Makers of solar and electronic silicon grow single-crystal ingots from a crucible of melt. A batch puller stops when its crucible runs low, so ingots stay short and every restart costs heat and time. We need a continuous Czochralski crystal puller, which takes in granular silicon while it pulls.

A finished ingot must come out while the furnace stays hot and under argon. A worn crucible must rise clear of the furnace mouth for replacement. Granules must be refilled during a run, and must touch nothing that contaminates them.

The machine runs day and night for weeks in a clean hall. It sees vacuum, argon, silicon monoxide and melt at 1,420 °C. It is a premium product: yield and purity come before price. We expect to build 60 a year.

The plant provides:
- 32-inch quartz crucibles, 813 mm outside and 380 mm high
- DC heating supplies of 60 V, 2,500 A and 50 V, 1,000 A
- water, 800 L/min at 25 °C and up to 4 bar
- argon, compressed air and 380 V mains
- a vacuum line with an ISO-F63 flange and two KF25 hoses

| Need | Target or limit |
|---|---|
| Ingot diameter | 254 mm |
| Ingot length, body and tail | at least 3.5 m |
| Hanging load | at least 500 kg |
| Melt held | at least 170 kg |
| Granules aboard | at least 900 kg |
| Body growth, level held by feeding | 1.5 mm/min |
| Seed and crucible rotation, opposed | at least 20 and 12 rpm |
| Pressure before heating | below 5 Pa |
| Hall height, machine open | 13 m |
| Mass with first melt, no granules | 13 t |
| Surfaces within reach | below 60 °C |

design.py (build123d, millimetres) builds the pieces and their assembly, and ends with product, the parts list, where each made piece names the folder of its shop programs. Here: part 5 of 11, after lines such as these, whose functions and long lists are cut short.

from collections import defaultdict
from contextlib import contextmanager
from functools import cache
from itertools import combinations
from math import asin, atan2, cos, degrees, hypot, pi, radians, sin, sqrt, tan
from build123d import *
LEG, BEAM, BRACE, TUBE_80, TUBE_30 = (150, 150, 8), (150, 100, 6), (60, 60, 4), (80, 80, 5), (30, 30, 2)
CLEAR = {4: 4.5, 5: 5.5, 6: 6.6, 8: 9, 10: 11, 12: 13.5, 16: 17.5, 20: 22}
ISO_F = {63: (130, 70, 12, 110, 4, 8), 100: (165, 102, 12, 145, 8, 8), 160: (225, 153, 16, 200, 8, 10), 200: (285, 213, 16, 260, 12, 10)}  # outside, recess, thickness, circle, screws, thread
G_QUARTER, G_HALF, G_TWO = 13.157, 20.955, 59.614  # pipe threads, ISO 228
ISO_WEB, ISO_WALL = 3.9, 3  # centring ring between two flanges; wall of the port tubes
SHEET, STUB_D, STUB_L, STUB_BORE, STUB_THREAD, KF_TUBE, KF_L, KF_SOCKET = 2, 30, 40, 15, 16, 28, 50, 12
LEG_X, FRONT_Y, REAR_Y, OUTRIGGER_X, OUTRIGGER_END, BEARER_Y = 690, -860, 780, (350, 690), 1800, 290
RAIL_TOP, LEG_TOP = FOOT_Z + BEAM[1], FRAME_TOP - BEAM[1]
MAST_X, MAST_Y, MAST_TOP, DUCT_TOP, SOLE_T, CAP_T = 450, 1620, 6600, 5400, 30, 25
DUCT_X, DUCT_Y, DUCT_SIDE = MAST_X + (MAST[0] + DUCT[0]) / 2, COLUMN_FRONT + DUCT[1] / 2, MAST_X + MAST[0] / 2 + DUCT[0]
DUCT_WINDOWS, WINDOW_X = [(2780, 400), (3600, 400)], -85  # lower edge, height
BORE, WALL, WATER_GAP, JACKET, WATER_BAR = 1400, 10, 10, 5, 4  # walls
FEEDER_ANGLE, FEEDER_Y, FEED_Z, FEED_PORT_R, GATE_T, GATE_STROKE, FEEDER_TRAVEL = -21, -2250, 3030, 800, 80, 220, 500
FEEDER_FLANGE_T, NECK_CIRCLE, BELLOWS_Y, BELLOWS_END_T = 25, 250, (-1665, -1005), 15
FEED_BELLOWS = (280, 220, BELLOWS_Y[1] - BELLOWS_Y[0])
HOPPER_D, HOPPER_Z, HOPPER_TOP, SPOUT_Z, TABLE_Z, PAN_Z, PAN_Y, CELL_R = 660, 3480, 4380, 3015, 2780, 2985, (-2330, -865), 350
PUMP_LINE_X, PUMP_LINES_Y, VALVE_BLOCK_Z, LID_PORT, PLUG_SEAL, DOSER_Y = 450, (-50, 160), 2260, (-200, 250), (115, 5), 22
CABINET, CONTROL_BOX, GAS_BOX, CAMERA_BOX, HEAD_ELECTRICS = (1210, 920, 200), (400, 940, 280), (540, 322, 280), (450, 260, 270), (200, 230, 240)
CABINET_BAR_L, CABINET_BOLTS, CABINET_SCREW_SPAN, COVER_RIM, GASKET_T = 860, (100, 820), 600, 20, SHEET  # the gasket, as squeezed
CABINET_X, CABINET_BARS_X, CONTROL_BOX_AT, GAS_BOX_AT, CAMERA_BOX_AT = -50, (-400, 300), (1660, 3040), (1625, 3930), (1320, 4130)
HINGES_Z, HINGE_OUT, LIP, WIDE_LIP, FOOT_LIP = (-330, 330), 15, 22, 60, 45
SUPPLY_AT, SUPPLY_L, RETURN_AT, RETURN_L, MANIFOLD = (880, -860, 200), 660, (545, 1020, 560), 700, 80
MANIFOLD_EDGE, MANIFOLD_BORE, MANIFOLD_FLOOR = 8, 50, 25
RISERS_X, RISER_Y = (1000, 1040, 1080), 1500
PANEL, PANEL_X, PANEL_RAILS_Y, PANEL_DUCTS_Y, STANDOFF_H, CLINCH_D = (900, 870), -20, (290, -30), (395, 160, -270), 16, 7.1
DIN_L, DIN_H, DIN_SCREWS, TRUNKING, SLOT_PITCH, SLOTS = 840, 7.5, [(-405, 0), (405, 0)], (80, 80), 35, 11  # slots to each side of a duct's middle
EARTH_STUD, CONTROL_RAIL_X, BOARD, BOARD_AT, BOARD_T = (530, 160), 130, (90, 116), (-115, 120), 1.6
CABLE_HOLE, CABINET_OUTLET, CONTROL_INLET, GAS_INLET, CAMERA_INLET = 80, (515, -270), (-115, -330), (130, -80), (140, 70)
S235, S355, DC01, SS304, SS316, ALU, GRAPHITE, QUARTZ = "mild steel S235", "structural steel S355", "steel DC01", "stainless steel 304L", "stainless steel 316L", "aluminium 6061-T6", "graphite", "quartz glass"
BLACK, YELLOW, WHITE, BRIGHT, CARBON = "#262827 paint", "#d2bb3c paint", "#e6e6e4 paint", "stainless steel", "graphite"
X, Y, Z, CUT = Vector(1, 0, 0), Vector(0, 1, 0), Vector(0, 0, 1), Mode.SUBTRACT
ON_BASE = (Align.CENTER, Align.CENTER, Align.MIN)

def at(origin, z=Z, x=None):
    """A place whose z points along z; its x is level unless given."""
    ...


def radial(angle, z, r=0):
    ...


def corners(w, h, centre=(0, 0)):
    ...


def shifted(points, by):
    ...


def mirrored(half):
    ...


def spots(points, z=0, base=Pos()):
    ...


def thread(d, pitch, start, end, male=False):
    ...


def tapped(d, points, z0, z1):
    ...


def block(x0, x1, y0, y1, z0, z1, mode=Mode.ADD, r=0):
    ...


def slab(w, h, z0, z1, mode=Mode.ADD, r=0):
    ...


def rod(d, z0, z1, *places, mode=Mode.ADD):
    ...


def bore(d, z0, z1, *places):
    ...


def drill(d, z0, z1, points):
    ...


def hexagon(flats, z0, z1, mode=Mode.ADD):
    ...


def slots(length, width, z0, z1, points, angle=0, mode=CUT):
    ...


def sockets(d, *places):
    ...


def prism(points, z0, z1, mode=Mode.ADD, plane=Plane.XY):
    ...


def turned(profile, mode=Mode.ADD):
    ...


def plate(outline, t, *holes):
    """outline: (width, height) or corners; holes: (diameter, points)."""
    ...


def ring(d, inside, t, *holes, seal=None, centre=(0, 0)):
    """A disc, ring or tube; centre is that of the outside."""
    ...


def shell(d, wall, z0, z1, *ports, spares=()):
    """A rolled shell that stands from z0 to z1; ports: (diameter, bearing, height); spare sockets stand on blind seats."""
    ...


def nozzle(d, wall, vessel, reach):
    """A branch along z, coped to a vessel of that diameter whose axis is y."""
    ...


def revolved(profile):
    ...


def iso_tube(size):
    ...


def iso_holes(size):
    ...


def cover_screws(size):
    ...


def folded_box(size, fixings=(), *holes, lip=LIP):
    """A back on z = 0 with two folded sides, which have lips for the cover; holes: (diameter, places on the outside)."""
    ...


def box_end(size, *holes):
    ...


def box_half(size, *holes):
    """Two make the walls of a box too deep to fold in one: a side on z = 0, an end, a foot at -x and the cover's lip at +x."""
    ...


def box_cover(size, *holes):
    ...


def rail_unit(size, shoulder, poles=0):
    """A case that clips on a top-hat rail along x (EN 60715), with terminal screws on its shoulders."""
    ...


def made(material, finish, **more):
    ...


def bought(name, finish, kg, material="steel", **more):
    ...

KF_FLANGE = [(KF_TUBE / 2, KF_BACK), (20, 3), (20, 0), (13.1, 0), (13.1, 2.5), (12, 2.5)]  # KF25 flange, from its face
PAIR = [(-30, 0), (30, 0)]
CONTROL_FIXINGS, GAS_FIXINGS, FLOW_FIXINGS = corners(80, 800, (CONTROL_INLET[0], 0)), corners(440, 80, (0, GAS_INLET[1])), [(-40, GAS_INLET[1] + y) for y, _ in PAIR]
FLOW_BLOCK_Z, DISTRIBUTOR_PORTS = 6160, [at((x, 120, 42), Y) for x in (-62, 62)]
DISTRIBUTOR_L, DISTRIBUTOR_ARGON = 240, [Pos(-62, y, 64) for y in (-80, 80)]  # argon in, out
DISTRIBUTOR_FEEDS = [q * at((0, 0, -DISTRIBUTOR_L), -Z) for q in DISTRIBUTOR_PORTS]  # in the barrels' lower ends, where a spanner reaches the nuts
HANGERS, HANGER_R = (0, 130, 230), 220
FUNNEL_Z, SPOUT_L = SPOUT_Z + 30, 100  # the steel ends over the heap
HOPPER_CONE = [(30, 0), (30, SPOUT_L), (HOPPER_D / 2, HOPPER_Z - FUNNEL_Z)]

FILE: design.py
@made(SS316, BRIGHT)
def make_table_hanger():
    (r0, z0), (r1, z1) = HOPPER_CONE[1:]
    top = lambda r: FUNNEL_Z + z0 + (r - r0) * (z1 - z0) / (r1 - r0) - TABLE_Z - 15
    return plate([(-20, 0), (20, 0), (20, top(HANGER_R + 20)), (-20, top(HANGER_R - 20))], 6)


PAN_W, PAN_T, PAN_L, PAN_WALL, PAN_GRIP = 84, 5, PAN_Y[1] - PAN_Y[0], (115, 45), 380  # the walls' height at the grip and at the tip
PAN_CLAMP, PAN_CLAMP_H = (PAN_W / 2 + 3, 80), 10  # a clamp's edges, from the middle, and its thickness
PAN_REAR, PAN_SCREWS = PAN_Y[0] - FEEDER_Y, corners(sum(PAN_CLAMP), PAN_GRIP - 50)
VIBRATOR_FEET, VIBRATOR_H, VIBRATOR_SCREWS = corners(120, 220, (0, 70)), PAN_Z - TABLE_Z - 15, shifted(PAN_SCREWS, (0, PAN_REAR + PAN_GRIP / 2))


@made(SS316, BRIGHT)
def make_vibrator_table():
    return ring(500, 0, 15, (CLEAR[8], VIBRATOR_FEET))


@bought("electromagnetic linear vibrator with CANopen driver, 24 V 40 W, on rubber pads, seat faced with FKM, vacuum rated", "#8c8e8e paint", 24, threads=tapped(8, VIBRATOR_FEET, 0, 18) + tapped(8, VIBRATOR_SCREWS, VIBRATOR_H, VIBRATOR_H - 18))
def make_vibrator():
    with BuildPart() as p:
        rod(40, 0, 30, *spots(VIBRATOR_FEET))
        block(-85, 85, -70, 210, 30, 85)
        block(-40, 40, 30, 120, 85, 135)  # magnet
        for y in (-30, 190):
            prism([(y, 85), (y + 8, 85), (y - 17, VIBRATOR_H - 40), (y - 25, VIBRATOR_H - 40)], -45, 45, plane=Plane.YZ)  # leaf springs
        block(-PAN_CLAMP[1], PAN_CLAMP[1], PAN_REAR, PAN_REAR + PAN_GRIP, VIBRATOR_H - 40, VIBRATOR_H)
        drill(8, 0, 18, VIBRATOR_FEET)
        drill(8, VIBRATOR_H - 18, VIBRATOR_H, VIBRATOR_SCREWS)
    return p.part


@made(QUARTZ, "white glass")
def make_feed_pan():
    """The floor of a fused trough, which stands the heat over the side heater; it is clamped by its two ledges, with play round the screws."""
    a, ledge = PAN_W / 2, PAN_CLAMP[1]
    return plate(mirrored([(ledge, 0), (ledge, PAN_GRIP), (a, PAN_L)]), PAN_T, (CLEAR[10], shifted(PAN_SCREWS, (0, PAN_GRIP / 2))))


@made(QUARTZ, "white glass")
def make_pan_wall():
    """Deep at the root, so that the trough's first mode, 120 Hz empty, lies well over the vibrator's 50."""
    return plate([(0, 0), (PAN_L, 0), (PAN_L, PAN_WALL[1]), (PAN_GRIP, PAN_WALL[0]), (0, PAN_WALL[0])], PAN_T)


@made("PEEK", "#b9a98c plastic")
def make_pan_clamp():
    """Presses a ledge of the pan on the vibrator's soft seat: no metal touches the quartz."""
    with BuildPart() as p:
        block(*PAN_CLAMP, -PAN_GRIP / 2, PAN_GRIP / 2, 0, PAN_CLAMP_H)
        drill(CLEAR[8], 0, PAN_CLAMP_H, PAN_SCREWS[2:])
    return p.part


# ======== Docking

GATE = "water-cooled vacuum gate valve ISO-F200 with air cylinder and end switches"
DOCK_Y = -(FEED_PORT_R + GATE_T + 2 * ISO_WEB + ISO_F[200][2])
COLLAR_L, BONNET_Y = DOCK_Y - BELLOWS_Y[1] - BELLOWS_END_T, 230
GATE_SOCKET, GATE_AIR_PORT = (at((-40, y, GATE_T + 50), -X) for y in (480, 520))
GATE_W, DOSER_SOCKET = 330, at((-310, -100, 66), -Z)
GATE_WATER = [at((-GATE_W / 2, y, GATE_T / 2), -X) for y in (-80, 80)]  # in below, out above


@made(SS316, WHITE, inside=BRIGHT)
def make_feed_nozzle():
    return nozzle(iso_tube(200), ISO_WALL, BORE, FEED_PORT_R - ISO_F[200][2])


@bought(GATE, BLACK, 16, SS304, threads=tapped(10, iso_holes(200), 0, 24) + tapped(10, iso_holes(200), GATE_T, GATE_T - 24))
def make_feed_gate_body():
    a = GATE_W / 2
    with BuildPart() as p:
        prism([(-a, -a, 30), (a, -a, 30), (a, BONNET_Y), (-a, BONNET_Y)], 0, GATE_T)
        sockets(16, *GATE_WATER)
        bore(ISO_F[200][1], 0, 4.5, Pos(), Pos(0, 0, GATE_T - 4.5))
        bore(200, 0, GATE_T)
        block(-110.1, 110.1, -110, BONNET_Y, 29.9, 50.1, CUT)
        drill(10, 0, 24, iso_holes(200))
        drill(10, GATE_T - 24, GATE_T, iso_holes(200))
    return p.part


@bought(GATE, "aluminium", 14, "aluminium and steel")
def make_feed_gate_actuator():
    with BuildPart() as p:
        block(-175, 175, BONNET_Y, BONNET_Y + 20, -8, GATE_T + 8)
        block(-150, 150, BONNET_Y, 390, 5, GATE_T - 5)  # bonnet
        rod(90, 390, 660, at((0, 0, GATE_T / 2), Y))  # air cylinder
        for y in (390, 640):
            block(-55, 55, y, y + 30, -15, GATE_T + 15)
        block(-40, 40, 440, 620, GATE_T - 5, GATE_T + 90, r=8)  # pilot valve and switches
        sockets(12, GATE_SOCKET, GATE_AIR_PORT)
        block(-110.1, 110.1, BONNET_Y, 110 + GATE_STROKE, 29.9, 50.1, CUT)
        bore(18.1, 0, 660, at((0, 0, GATE_T / 2), Y))
    return p.part


@bought(GATE, BRIGHT, 7, SS304)
def make_feed_gate():
    with BuildPart() as p:
        slab(220, 220, 30, 50, r=40)
        rod(18, 0, 430, at((0, 0, GATE_T / 2), Y))
    return p.part


@made(SS304, BLACK, inside=BRIGHT)
def make_docking_collar():
    return shell(iso_tube(200), ISO_WALL, 0, COLLAR_L, (KF_TUBE, 90, DOSER_Y))


@made(SS316, BLACK, inside=BRIGHT)
def make_bellows_end():
    return ring(290, ISO_F[200][1], BELLOWS_END_T)


@made(SS316, "blackened steel")
def make_feed_bellows():
    return ring(*FEED_BELLOWS)


@bought("vacuum dopant doser, 0.01 g a step, stepper 24 V, outlet KF25", BLACK, 4, "aluminium and steel")
def make_dopant_doser():
    with BuildPart() as p:
        turned([*KF_FLANGE, (12, 16), (KF_TUBE / 2, 16)])
        block(-60, 60, -140, 20, 16, 226, r=25)
        block(-330, -60, -130, -70, 66, 126, r=6)  # metering drive
        sockets(12, DOSER_SOCKET)
        bore(10, 0, 46)
    return p.part


# ======== Boxes and services

CABINET_GLANDS = [at((CABINET[0] / 2, y, 110), X) for y in range(-290, 400, 75) if y != 310]
CABINET_SOCKETS = [at((CABINET[0] / 2, y, 80), X) for y in (-385, 310)]
CABINET_FIXINGS = [(x - CABINET_X, z - CABINET[1] / 2) for x in CABINET_BARS_X for z in CABINET_BOLTS]
ISOLATOR_AT, LAMP_AT, PANEL_SCREWS = (50, 290), (30, 0), corners(PANEL[0] - 24, PANEL[1] - 190)
CABINET_PLACE, CABINET_STOP = at((CABINET_X, FRONT_Y - LEG[0] / 2, RAIL_TOP + CABINET[1] / 2), -Y), at((-CABINET[0] / 2, 300, 150), -X)
MOTOR_GLAND, FEEDER_GLAND = at((-520, 380, 0), -Z), at((-CABINET[0] / 2, -270, 60), -X)


@made(DC01, BLACK)
def make_power_cabinet():
    return folded_box(CABINET, CABINET_FIXINGS, (25, [MOTOR_GLAND, *CABINET_GLANDS]), (50, [*CABINET_SOCKETS, FEEDER_GLAND]),
                      (CLINCH_D, spots([*PANEL_SCREWS, EARTH_STUD], SHEET, Pos(PANEL_X, 0))), (CABLE_HOLE, [Pos(*CABINET_OUTLET, SHEET)]), (22.5, [CABINET_STOP]))


COVER_FACE, COVER_EARTH_AT, DOOR_LOOP_Y = CABINET[2] + GASKET_T + SHEET, (100, 20), 230
COVER_EDGES, DOOR_EDGES = (-CABINET[0] / 2, -50), (-70, CABINET[0] / 2)  # the door is as wide as swings past the feeder's stand
CABINET_SCREWS = cover_screws(CABINET)[:2] + [(DOOR_EDGES[0] - 20, side * (CABINET[1] / 2 - 15)) for side in (-1, 1)]
CABINET_LOCKS, COVER_FOLD = [(COVER_EDGES[1] + 17, y) for y in (-400, 400)], 720
COVER_EARTH = CABINET_PLACE * at((*COVER_EARTH_AT, COVER_FACE), -Z, -X)


@made(DC01, BLACK)
def make_cabinet_end():
    """Its lip is welded to those of the sides, so that the gasket has a seat all round."""
    a, depth, t, r = CABINET[0] / 2, CABINET[2], SHEET, 2 * SHEET
    with BuildPart() as p:
        add(plate(mirrored([(a - r, t), (a - t, r), (a - t, depth - r), (a - r, depth - t), (a - LIP + t, depth - t), (a - LIP + t, depth - r)]), t))
        prism([(depth - 2 * r, 0), (depth, 0, r), (depth, LIP), (depth - t, LIP), (depth - t, t, t), (depth - 2 * r, t)], LIP - a, a - LIP, plane=Plane.YZ)
        bore(5, -t, 0, *[at((side * x, depth, CABINET[1] / 2 - y), Y) for x, y in CABINET_SCREWS[-1:] for side in (-1, 1)])
    return p.part


@made(DC01, BLACK)
def make_cabinet_cover():
    """Drawn face down. The door laps on its folded edge, and the latches turn in behind it."""
    t, r, a, b, fold = SHEET, 2 * SHEET, (COVER_EDGES[1] - COVER_EDGES[0]) / 2, CABINET[1] / 2, COVER_FOLD / 2
    with BuildPart() as p:
        block(-a, a - r, -b, b, 0, t)
        prism([(0, 0), (a, 0, r), (a, COVER_RIM), (a - t, COVER_RIM), (a - t, t, t), (0, t)], -fold, fold, plane=Plane.XZ)
        drill(CLEAR[6], 0, t, shifted(CABINET_SCREWS, (-sum(COVER_EDGES) / 2, 0)))
    return p.part


@made(DC01, BLACK)
def make_cabinet_door():
    """Drawn face down. Its folded rims lap over the box, and keep it flat on the gasket."""
    t, a, b = SHEET, (DOOR_EDGES[1] - DOOR_EDGES[0]) / 2, CABINET[1] / 2 + 1 + SHEET
    with BuildPart() as p:
        prism(mirrored([(b, 0, 2 * t), (b, COVER_RIM), (b - t, COVER_RIM), (b - t, t, t)]), -a, a, plane=Plane.YZ)
        for d, points in ((22.5, [ISOLATOR_AT, LAMP_AT, *CABINET_LOCKS]), (CLINCH_D, [COVER_EARTH_AT])):
            drill(d, 0, t, [(x - sum(DOOR_EDGES) / 2, -y) for x, y in points])
    return p.part


@bought("self-adhesive closed-cell EPDM sponge strip 18 x 3, 2.2 m", "black rubber", 0.02, "EPDM foam")
def make_cabinet_gasket():
    a, b, w = CABINET[0] / 2 - 2 * SHEET, CABINET[1] / 2 - 2 * SHEET, LIP - 2 * SHEET
    with BuildPart() as p:
        block(COVER_EDGES[1] - 3, a, -b, b, 0, GASKET_T)
        block(-a, a - w, w - b, b - w, 0, GASKET_T, CUT)
    return p.part


def snap_gland(m, cable):
    """For a hole m in 2 mm sheet, as tightened. A spare one stays shut by its membrane, which is not drawn."""
    r = m / 2
    with BuildPart() as p:
        turned([(r - 1.5, 0), (r - 0.1, 0), (r - 0.1, -SHEET), (r + 0.5, -SHEET), (r - 0.5, -8), (r - 1.5, -8)])
        with PolarLocations(0, m // 8, angular_range=180):
            Box(m + 5, 2, 16, mode=CUT)  # parts the barbs
        hexagon(1.3 * m, 0, 0.8 * m)
        turned([(0, 0.8 * m), (0.62 * m, 0.8 * m), (0.62 * m, 1.3 * m, 0.2 * m), (0, 1.3 * m)])
        bore(cable, -8, 1.3 * m)
    return p.part


@bought("snap-in cable gland 25 with piercing membrane, for cable 7 to 13", "#b9bcbe plastic", 0.03, "PA6")
def make_cable_gland():
    return snap_gland(25, 11.5)


@bought("split cable entry seal 80 for 2 mm sheet, with a gel insert that closes on each cable, IP54", "black rubber", 0.06, "rubber EPDM")
def make_grommet():
    r, bundle = CABLE_HOLE / 2, 18
    return revolved([(bundle, -3, 2), (r, -3), (r + 0.8, 0), (r, 0), (r, SHEET), (r + 6, SHEET), (r + 6, SHEET + 3), (bundle, SHEET + 3, 2)])


@bought("snap-in cable gland 50 with piercing membrane and strain relief, for cable 16 to 24", "#b9bcbe plastic", 0.12, "PA6")
def make_mains_gland():
    return snap_gland(50, 19.5)


@bought("isolator handle, red, lockable, 22 mm mount", "#c0202c plastic", 0.2, "PA6", threads=[thread(22, 1.5, (0, 0, 0), (0, 0, -14), True)])
def make_isolator_handle():
    with BuildPart() as p:
        rod(22, -14, 0)
        slab(76, 90, 0, 18, r=14)
        block(-14, 14, -125, 35, 18, 48, r=10)
        slab(6.2, 6.2, -14, 5, CUT)  # takes the isolator's shaft, and locks the door while it is on
    return p.part


@bought("pilot lamp 22 mm, green, 24 V 0.5 W", "#1d6b45 plastic", 0.03, "PC", threads=[thread(22, 1.5, (0, 0, 0), (0, 0, -30), True)])
def make_mains_lamp():
    return revolved([(0, -30), (11, -30), (11, 0), (15, 0), (15, 14, 6), (0, 14)])


@bought("panel nut M22", "black plastic", 0.004, "PA6", threads=[thread(22, 1.5, (0, 0, 0), (0, 0, 5))])
def make_panel_nut():
    with BuildPart() as p:
        hexagon(27.5, 0, 5)
        bore(22, 0, 5)
    return p.part


@bought("emergency stop button 22 mm, two breaking contacts, 24 V", "#c0202c plastic", 0.06, "PA6", threads=[thread(22, 1.5, (0, 0, 0), (0, 0, -30), True)])
def make_stop_button():
    return revolved([(0, -30), (11, -30), (11, 0), (15, 0), (15, 8), (10, 8), (10, 18), (20, 18), (20, 32, 8), (0, 32)])


@bought("self-clinching blind standoff M5 x 16", "zinc steel", 0.004, threads=tapped(5, [(0, 0)], STANDOFF_H, 3))
def make_standoff():
    return revolved([(0, 0), (CLINCH_D / 2 + 0.02, 0), (CLINCH_D / 2 + 0.02, STANDOFF_H), (2.5, STANDOFF_H), (2.5, 3), (0, 3)])


@made("galvanised steel DX51D", "zinc steel")
def make_mounting_plate():
    return plate(PANEL, 3, (CLEAR[5], PANEL_SCREWS), (5, [(x, y) for y in PANEL_RAILS_Y + PANEL_DUCTS_Y for x, _ in DIN_SCREWS]))


@bought("top-hat rail 35 x 7.5, EN 60715", "zinc steel", 0.3)
def make_din_rail():
    with BuildPart() as p:
        prism(mirrored([(13.5, 0), (13.5, DIN_H - 1), (17.5, DIN_H - 1), (17.5, DIN_H), (12.5, DIN_H), (12.5, 1)]), -DIN_L / 2, DIN_L / 2, plane=Plane.YZ)
        drill(CLEAR[5], 0, 1, DIN_SCREWS)
    return p.part


@bought("slotted wiring duct 80 x 80", "#8f9496 plastic", 0.5, "PVC")
def make_wiring_duct():
    w, h = TRUNKING
    with BuildPart() as p:
        slab(DIN_L, w, 0, h)
        slab(DIN_L, w - 4, 2, h, CUT)
        with Locations((0, 0, 12)), GridLocations(SLOT_PITCH, 0, 2 * SLOTS + 1, 1):
            Box(SLOT_PITCH - 10, w, h, align=ON_BASE, mode=CUT)
        slots(12, CLEAR[5], 0, 2, DIN_SCREWS)
    return p.part


RAIL_UNITS = {"Isolator": (72, 90, 75), "Breaker": (54, 90, 75), "Contactor": (45, 85, 97), "Terminal row": (208, 70, 55), "Power supply": (60, 125, 128), "Servo drive": (60, 168, 130), "Controller": (490, 90, 75)}
GREY_CASE = "#b9bcbe plastic"


@bought("load-break isolator 4-pole 400 V 40 A with door-coupling shaft", GREY_CASE, 0.45, "PA6")
def make_isolator():
    with BuildPart() as p:
        rail_unit(RAIL_UNITS["Isolator"], 55, 4)
        slab(6, 6, 55, COVER_FACE - SHEET - STANDOFF_H - 3 - DIN_H)
    return p.part


@bought("circuit breaker 3-pole 400 V, adjustable 4 to 16 A", "#e4e4e0 plastic", 0.35, "PA6")
def make_breaker():
    with BuildPart() as p:
        rail_unit(RAIL_UNITS["Breaker"], 55, 3)
        block(-24, 24, 0, 8, 75, 85)  # toggle
    return p.part


@bought("safety contactor 3-pole 400 V 25 A, coil 24 V 6 W with suppressor", "#55585a plastic", 0.6, "PA6")
def make_contactor():
    with BuildPart() as p:
        rail_unit(RAIL_UNITS["Contactor"], 75, 3)
    return p.part


@bought("row of 35 bridged and earth terminals 5.2 wide, 800 V 32 A, and 4 fuse terminals 5 x 20", GREY_CASE, 0.5, "PA6")
def make_terminal_row():
    """The thin 24 V cables leave behind quick fuses: the feeder's behind 4 A, the throttle's 2 A, each crucible limit's 1 A."""
    with BuildPart() as p:
        rail_unit(RAIL_UNITS["Terminal row"], 48, 39)
    return p.part


@bought("power supply 230 V to 24 V 10 A, current limited", "aluminium", 1, "aluminium and steel")
def make_power_supply():
    with BuildPart() as p:
        rail_unit(RAIL_UNITS["Power supply"], 110, 8)
    return p.part


@bought("servo drive 230 V 750 W, CANopen, one-cable feedback, brake output", "#303234 plastic", 1.1, "aluminium and steel")
def make_servo_drive():
    w, h, depth = RAIL_UNITS["Servo drive"]
    with BuildPart() as p:
        rail_unit((w, h, depth), 115)
        for z in range(10, 100, 10):
            block(w / 2 - 8, w / 2, -h / 2, h / 2, z, z + 6, CUT)  # cooling fins
        block(-18, 18, 35, 55, depth - 1, depth, CUT)  # display
    return p.part


CONTROL_GLANDS = [at((-CONTROL_BOX[0] / 2, y, 200), -X) for y in (-410, -340, -200, -130, -60, 160, 230, 300, 370)]
CONTROL_STOP, BOARD_SCREWS = at((CONTROL_BOX[0] / 2, -380, 160), X), corners(BOARD[0] - 16, BOARD[1] - 16)
CONTROL_STANDOFFS = [(x, y) for x in (0, CONTROL_RAIL_X) for y, _ in DIN_SCREWS] + shifted(BOARD_SCREWS, BOARD_AT)


@made(DC01, BLACK)
def make_control_box():
    return folded_box(CONTROL_BOX, CONTROL_FIXINGS, (25, CONTROL_GLANDS), (22.5, [CONTROL_STOP]), (CLINCH_D, spots(CONTROL_STANDOFFS, SHEET)), (CABLE_HOLE, [Pos(*CONTROL_INLET, SHEET)]))


@bought("safety PLC 24 V with five CANopen ports, Ethernet and fused I/O terminals", GREY_CASE, 1.6, "PC")
def make_controller():
    w, h, depth = RAIL_UNITS["Controller"]
    with BuildPart() as p:
        rail_unit((w, h, depth), 55)
        with Locations((0, 0, depth)), GridLocations(SLOT_PITCH, 0, round(w / SLOT_PITCH) - 1, 1):
            Box(1, h, 4, mode=CUT)  # joints of its modules
    return p.part


@made("FR4", "green board")
def make_interlock_board():
    """Its relays release the heater supply only while water flows and the controller agrees."""
    with BuildPart() as p:
        slab(*BOARD, 0, BOARD_T, r=3)
        drill(5.3, 0, BOARD_T, BOARD_SCREWS)
    return p.part


DOOR_LOCKS = [(42 - CONTROL_BOX[0] / 2, y) for y in (-410, 410)]


@made(DC01, BLACK)
def make_control_box_end():
    return box_end(CONTROL_BOX)


@made(DC01, BLACK)
def make_control_door():
    return plate(CONTROL_BOX[:2], SHEET, (22.5, DOOR_LOCKS))


LATCH = "quarter-turn cabinet latch with friction spring, 22 mm mount"


@bought(LATCH, "chrome", 0.04, "zinc", threads=[thread(22, 1.5, (0, 0, -SHEET), (0, 0, 6), True)])
def make_door_latch():
    with BuildPart() as p:
        turned([(5, -18), (14, -18), (14, -SHEET), (11, -SHEET), (11, 6), (8, 6), (8, 0), (5, 0)])
        with Locations((0, 0, -18)):
            Cylinder(8.5, 4, 180, align=None, mode=CUT)  # the stop runs here
    return p.part


@bought(LATCH, "chrome", 0.04)
def make_latch_tongue():
    with BuildPart() as p:
        turned([(0, -21), (4.95, -21), (4.95, 0), (7.9, 0), (7.9, 5), (0, 5)])
        prism([(9, -21), (9, -18), (-18, -18), (-18, -2 * SHEET), (-35, -2 * SHEET), (-35, -7), (-21, -7), (-21, -21)], -9, 9, plane=Plane.XZ)
        with Locations((0, 0, -18)):
            Cylinder(8, 3.5, 90, align=None)
        slab(16, 2, 2, 5, CUT)
    return p.part


@bought("cranked weld-on hinge 16 x 100", "steel", 0.08)
def make_hinge_pin_half():
    with BuildPart() as p:
        rod(16, -50, 0)
        rod(8, 0, 35)
        prism([(0, 0), (0, 15), (-28, 15), (-28, -10), (-21, -10), (-21, 9), (-6, 9), (-6, 0)], -50, -2)
    return p.part


@bought("cranked weld-on hinge 16 x 100", "steel", 0.07)
def make_hinge_socket_half():
    with BuildPart() as p:
        rod(16, 0, 50)
        prism([(0, 0), (-HINGE_OUT, 0), (-HINGE_OUT, -35), (-9, -35), (-9, -6), (0, -6)], 2, 50)
        bore(8.1, 0, 36)
    return p.part


GAS_TOP = GAS_BOX_AT[1] + GAS_BOX[0] / 2
GAS_GLANDS = [at((-GAS_BOX[0] / 2, RISER_Y - GAS_BOX_AT[0], x - DUCT_SIDE), -X) for x in RISERS_X]


@made(DC01, BLACK)
def make_gas_box():
    return folded_box(GAS_BOX, GAS_FIXINGS + FLOW_FIXINGS, (26, GAS_GLANDS), (CABLE_HOLE, [Pos(*GAS_INLET, SHEET)]), lip=WIDE_LIP)


@made(DC01, BLACK)
def make_gas_box_cover():
    """Drawn face down; it also closes both ends of the box."""
    a, b, t, depth = GAS_BOX[0] / 2, GAS_BOX[1] / 2 + 2 * SHEET, SHEET, GAS_BOX[2]
    with BuildPart() as p:
        prism(mirrored([(b, 0, 2 * t), (b, depth), (b - t, depth), (b - t, t, t)]), -a, a, plane=Plane.YZ)
        drill(CLEAR[5], 0, t, cover_screws(GAS_BOX))
    return p.part


@made(SS316, BRIGHT)
def make_argon_riser():
    return ring(25, 22, DUCT_TOP + 12 - GAS_TOP + 40)


@made(SS316, BRIGHT)
def make_argon_block():
    """Turns each riser to a hose port on its front: to the pull chamber, to the throat, and from the plant."""
    risers = [(x - DUCT_X, RISER_Y - DUCT_Y) for x in RISERS_X]
    with BuildPart() as p:
        block(-45, 335, -75, 20, 0, 70)
        drill(18, 0, 45, risers)
        for d, depth in ((12, 30), (G_HALF, 12)):  # G1/2
            bore(d, -depth, 0, *[at((x, -75, 35), -Y) for x, _ in risers])
        drill(CLEAR[8], 0, 70, PAIR)
        drill(15, 23, 70, PAIR)
    return p.part


@made(SS304, BRIGHT)
def make_pipe_bar():
    return plate([(-80, -20), (370, -20), (370, 20), (-80, 20)], 10, (CLEAR[8], PAIR))


CAMERA_HOLE, CAMERA_SOCKET = at((84, CAMERA_BOX[1] / 2, 393), Y), at((15, -12, 120), X)
PURGE_HOLE, PURGE_INLET, BONNET_TILT = at((60, CAMERA_BOX[1] / 2, 40), Y, X), at((-58, 0, 75), -X), 35


@made(DC01, BLACK)
def make_camera_box():
    """In the lower half, the camera looks through one hole and the other is a vent."""
    return box_half(CAMERA_BOX, (25, CAMERA_HOLE), (22.5, PURGE_HOLE))


@bought("angle-seat regulating valve with check valve and lever, bulkhead outlet M22, for hose 6, 10 bar", BRIGHT, 1.6, SS304, threads=[thread(22, 1.5, (0, 0, 0), (0, 0, -30), True)])
def make_purge_valve():
    """Meters the air that cools the camera's box over the hot cover."""
    bonnet = Pos(0, 0, 85) * Rot(0, BONNET_TILT, 0)
    with BuildPart() as p:
        turned([(0, -30), (11, -30), (11, 0), (34, 0), (34, 10), (24, 10), (24, 50), (30, 56), (30, 100, 10), (0, 100)])
        hexagon(60, 16, 42)  # union nut
        rod(30, -110, 0, PURGE_INLET)
        rod(44, 0, 65, bonnet)
        for flats, place in ((36, PURGE_INLET * Pos(0, 0, -22)), (36, PURGE_INLET * Pos(0, 0, -122)), (50, bonnet * Pos(0, 0, 40)), (27, bonnet * Pos(0, 0, 65))):
            with BuildSketch(Plane(place)) as nut:  # inlet, gauge plug, bonnet, gland
                RegularPolygon(flats / 2, 6, major_radius=False)
            extrude(nut.sketch, 16)
        rod(12, 65, 150, bonnet)
        rod(10, -40, 40, bonnet * at((0, 0, 140), Y))
        sockets(12, PURGE_INLET)
        bore(8, -30, 60)
    return p.part


@bought("smart camera with lens and prism, for the crystal's diameter, CANopen, 24 V 6 W", BLACK, 0.9, "aluminium and steel")
def make_camera():
    x, y = -18, -21  # of its lens
    with BuildPart() as p:
        wall_plate(90, 50)
        slab(30, 40, 10, 70)
        block(-40, 15, -43, 20, 70, 150, r=5)
        sockets(12, CAMERA_SOCKET)
        rod(36, 150, 215, Pos(x, y))
        prism([(x - 18, 215), (x + 18, 215), (x - 18, 255)], -y - 18, 18 - y, plane=Plane.XZ)
    return p.part


@made(DC01, BLACK)
def make_camera_box_cover():
    return box_cover(CAMERA_BOX, (50, [(0, 20)]))


def wall_plate(w, h):
    slab(w, h, 0, 10, r=5)
    drill(CLEAR[8], 0, 10, PAIR)


FLOW_PLACE = at((DUCT_SIDE + SHEET, DUCT_Y, GAS_BOX_AT[1] - FLOW_FIXINGS[0][0]), X)
FLOW_SOCKET = Pos(20, 60, 150)


@bought("twin argon mass flow controller 200 slm with stop valves, sealed sockets for tube 25, CANopen, 24 V 12 W", BRIGHT, 5, SS316)
def make_flow_controller():
    floor = GAS_TOP - 40 - FLOW_PLACE.position.Z
    risers = [at((RISER_Y - DUCT_Y, floor, x - DUCT_SIDE - SHEET), Y) for x in RISERS_X]
    with BuildPart() as p:
        wall_plate(90, 100)
        block(-65, 55, 30, floor + 20, 10, 150, r=5)
        sockets(12, FLOW_SOCKET)
        bore(25, 0, 20, *risers)
        bore(12, -60, 0, *risers)
        bore(12, 40, 136, Pos(RISER_Y - DUCT_Y, floor - 50))  # its passages
    return p.part


@bought("green signal beacon 160 on wall bracket, 24 V 5 W", "#4f9a2a plastic", 1.2, "PC")
def make_beacon():
    with BuildPart() as p:
        wall_plate(90, 50)
        slab(36, 30, 10, 125)
        with Locations(at((0, 15, 105), Y)):
            add(revolved([(0, 0), (80, 0, 10), (80, 55, 35), (0, 55)]))
    return p.part


AIR_PORT = at((120, -260, 50), -Y)


@bought("air filter regulator G1/2 with gauge, 10 bar", BLACK, 1.8, "aluminium and steel")
def make_air_regulator():
    with BuildPart() as p:
        wall_plate(90, 60)
        block(42, 185, -50, 50, 0, 100, r=15)
        rod(70, -260, 110, at((120, 0, 50), Y))
        rod(63, 100, 125, Pos(120, 0))
        sockets(12, AIR_PORT)
        bore(G_HALF, -STUB_THREAD, 0, at((185, 0, 50), X))  # G1/2 from the plant
    return p.part


ACCUMULATOR_PORT, OIL_PORTS = at((-18, -13, 75), -X), [at((-80, 90, 45), Y), at((-150, 90, 45), Y), at((-40, -13, 75), X)]


@bought("diaphragm accumulator 1.4 L on bracket, 160 bar", "#c8caca paint", 5)
def make_accumulator():
    with BuildPart() as p:
        wall_plate(90, 40)
        slab(36, 40, 10, 100)
        with Locations(at((0, 15, 80), Y)):
            add(revolved([(0, 0), (65, 0, 55), (65, 200, 55), (0, 200)]))
        sockets(12, ACCUMULATOR_PORT)
    return p.part


@bought("hydraulic valve block, two lift and lower valves 24 V 30 W with pilot checks", "#c8caca paint", 9)
def make_oil_valve_block():
    with BuildPart() as p:
        wall_plate(90, 60)
        block(-190, -40, -90, 90, 0, 90)
        rod(48, -130, 130, *[at((x, 0, 110), Y) for x in (-150, -80)])
        sockets(12, *OIL_PORTS)
        bore(G_HALF, -STUB_THREAD, 0, *[at((-190, y, 45), -X) for y in (-40, 40)])  # G1/2 from and to the hydraulic unit
    return p.part


@bought("sight flow meter 400 with switch", BRIGHT, 1.5, SS304)
def make_flow_meter():
    h = DUCT_WINDOWS[0][1]
    with BuildPart() as p:
        slab(24, h + 54, 0, 10)
        rod(30, 10 - h / 2, h / 2 - 10, at((0, 0, 2), Y))
        drill(CLEAR[8], 0, 10, [(0, -h / 2 - 15), (0, h / 2 + 15)])
    return p.part


FLOW_SWITCH_SOCKET, TERMINAL_SOCKETS = Pos(0, 0, 10), [at((60, y, z), X) for y, z in ((-25, 150), (25, 150), (-25, 100), (-25, 55), (25, 100))]


@bought("water and argon distributor G1/2 with flow switch, 24 V", BRIGHT, 2.5, SS304)
def make_chamber_flow_switch():
    with BuildPart() as p:
        wall_plate(170, 90)
        rod(44, -DISTRIBUTOR_L, 0, *DISTRIBUTOR_PORTS)
        sockets(12, FLOW_SWITCH_SOCKET, *DISTRIBUTOR_ARGON)
        rod(30, 10, 30, *[Pos(q.position.X, 0) for q in DISTRIBUTOR_PORTS])
        bore(G_HALF, -STUB_THREAD, 0, *DISTRIBUTOR_PORTS, *DISTRIBUTOR_FEEDS)
    return p.part


@bought("terminal box 120 x 120 x 190 with foot flange, IP65", BLACK, 2, "aluminium and steel")
def make_chamber_terminal_box():
    with BuildPart() as p:
        slab(120, 176, 0, 10, r=8)
        slab(120, 120, 10, 190, r=8)
        sockets(23, *TERMINAL_SOCKETS[:2])
        sockets(12, *TERMINAL_SOCKETS[2:])
        drill(CLEAR[8], 0, 10, [(0, -75), (0, 75)])
    return p.part


SUPPLY_PORTS = [radial(a, z, MANIFOLD / 2) for a in (0, -90) for z in range(150, 600, 100)]
RETURN_PORTS = [radial(a, z, MANIFOLD / 2) for a, row in ((90, range(80, 580, 100)), (180, (380, 480, 580))) for z in row]


def manifold(length, ports, fixings):
    with BuildPart() as p:
        slab(MANIFOLD, MANIFOLD, 0, length)
        chamfer(p.edges().filter_by(Axis.Z), MANIFOLD_EDGE)
        bore(MANIFOLD_BORE, MANIFOLD_FLOOR, length)
        bore(G_TWO, length - 25, length)  # G2
        bore(G_HALF, -20, 0, *ports)
        bore(8, -13, 0, *fixings)
    return p.part


@made(SS304, BRIGHT)
def make_supply_manifold():
    return manifold(SUPPLY_L, SUPPLY_PORTS, [radial(90, z, MANIFOLD / 2) for z in (100, 500)])


@made(SS304, BRIGHT)
def make_return_manifold():
    return manifold(RETURN_L, RETURN_PORTS, [radial(0, z, MANIFOLD / 2) for z in (110, 330)])


@made(S235, BLACK)
def make_supply_bracket():
    return plate([(LEG_X + LEG[0] / 2 - SUPPLY_AT[0], -25), (25, -25), (25, 25), (LEG_X + LEG[0] / 2 - SUPPLY_AT[0], 25)], 10, (CLEAR[8], [(0, 0)]))


@made(S235, BLACK)
def make_return_bracket():
    foot = RAIL_TOP - RETURN_AT[2]
    with BuildPart() as p:
        block(30, 380, foot, 30, 0, 10)
        block(150, 320, foot + 50, -90, 0, 10, CUT, 15)
        drill(CLEAR[8], 0, 10, [(110, 0), (330, 0)])
    return p.part


TAP_L, TAP_BORE, TAP_THREAD, SWITCH_HEAD = 115, 14, [thread(G_HALF, 1.814, (0, 0, 0), (0, 0, -13), True)], at((-45, 0, 30), -X)


def tap_body():
    """Screws into a manifold. Hoses of either size go on its G1/2 cone nipple (ISO 8434-6) with their swivel nuts."""
    rod(G_HALF, -13, TAP_L)
    hexagon(30, 0, 60)


@bought("ball valve G1/2 with cone nipple G1/2", "chrome", 0.3, "brass CW617N", threads=TAP_THREAD)
def make_water_valve():
    with BuildPart() as p:
        tap_body()
        rod(12, 0, 32, at((0, 0, 30), Y))
        block(-8, 8, 30, 35, 20, 105)  # lever
        bore(TAP_BORE, -13, TAP_L)
    return p.part


@bought("water flow switch G1/2 with cone nipple G1/2, 2 to 30 L/min, contact 48 V 1 A, loop-through terminals", "chrome", 0.4, "brass CW617N", threads=TAP_THREAD)
def make_return_flow_switch():
    with BuildPart() as p:
        tap_body()
        block(SWITCH_HEAD.position.X, 0, -12, 12, 12, 48, r=4)
        bore(TAP_BORE, -13, TAP_L)
    return p.part


# No return can be shut, so every circuit stays open to the relief valve. Tank, cover and pull chamber have their flow switches on the column, and their hoses screw straight in.
RETURN_TAPS = [make_return_flow_switch] * 2 + [None] * 3 + [make_return_flow_switch] * 3


# ======== Assembly: where each copy goes, what it moves with, and in which order

SHAPES, AT, BODIES, JOINS, WELDMENTS, STEPS, BRACKETS, WATER_TAPS = {}, defaultdict(list), defaultdict(list, frame=[]), [], [], [[]], {}, []
moving, TURN_OVER = ["frame"], Rot(180, 0, 0)
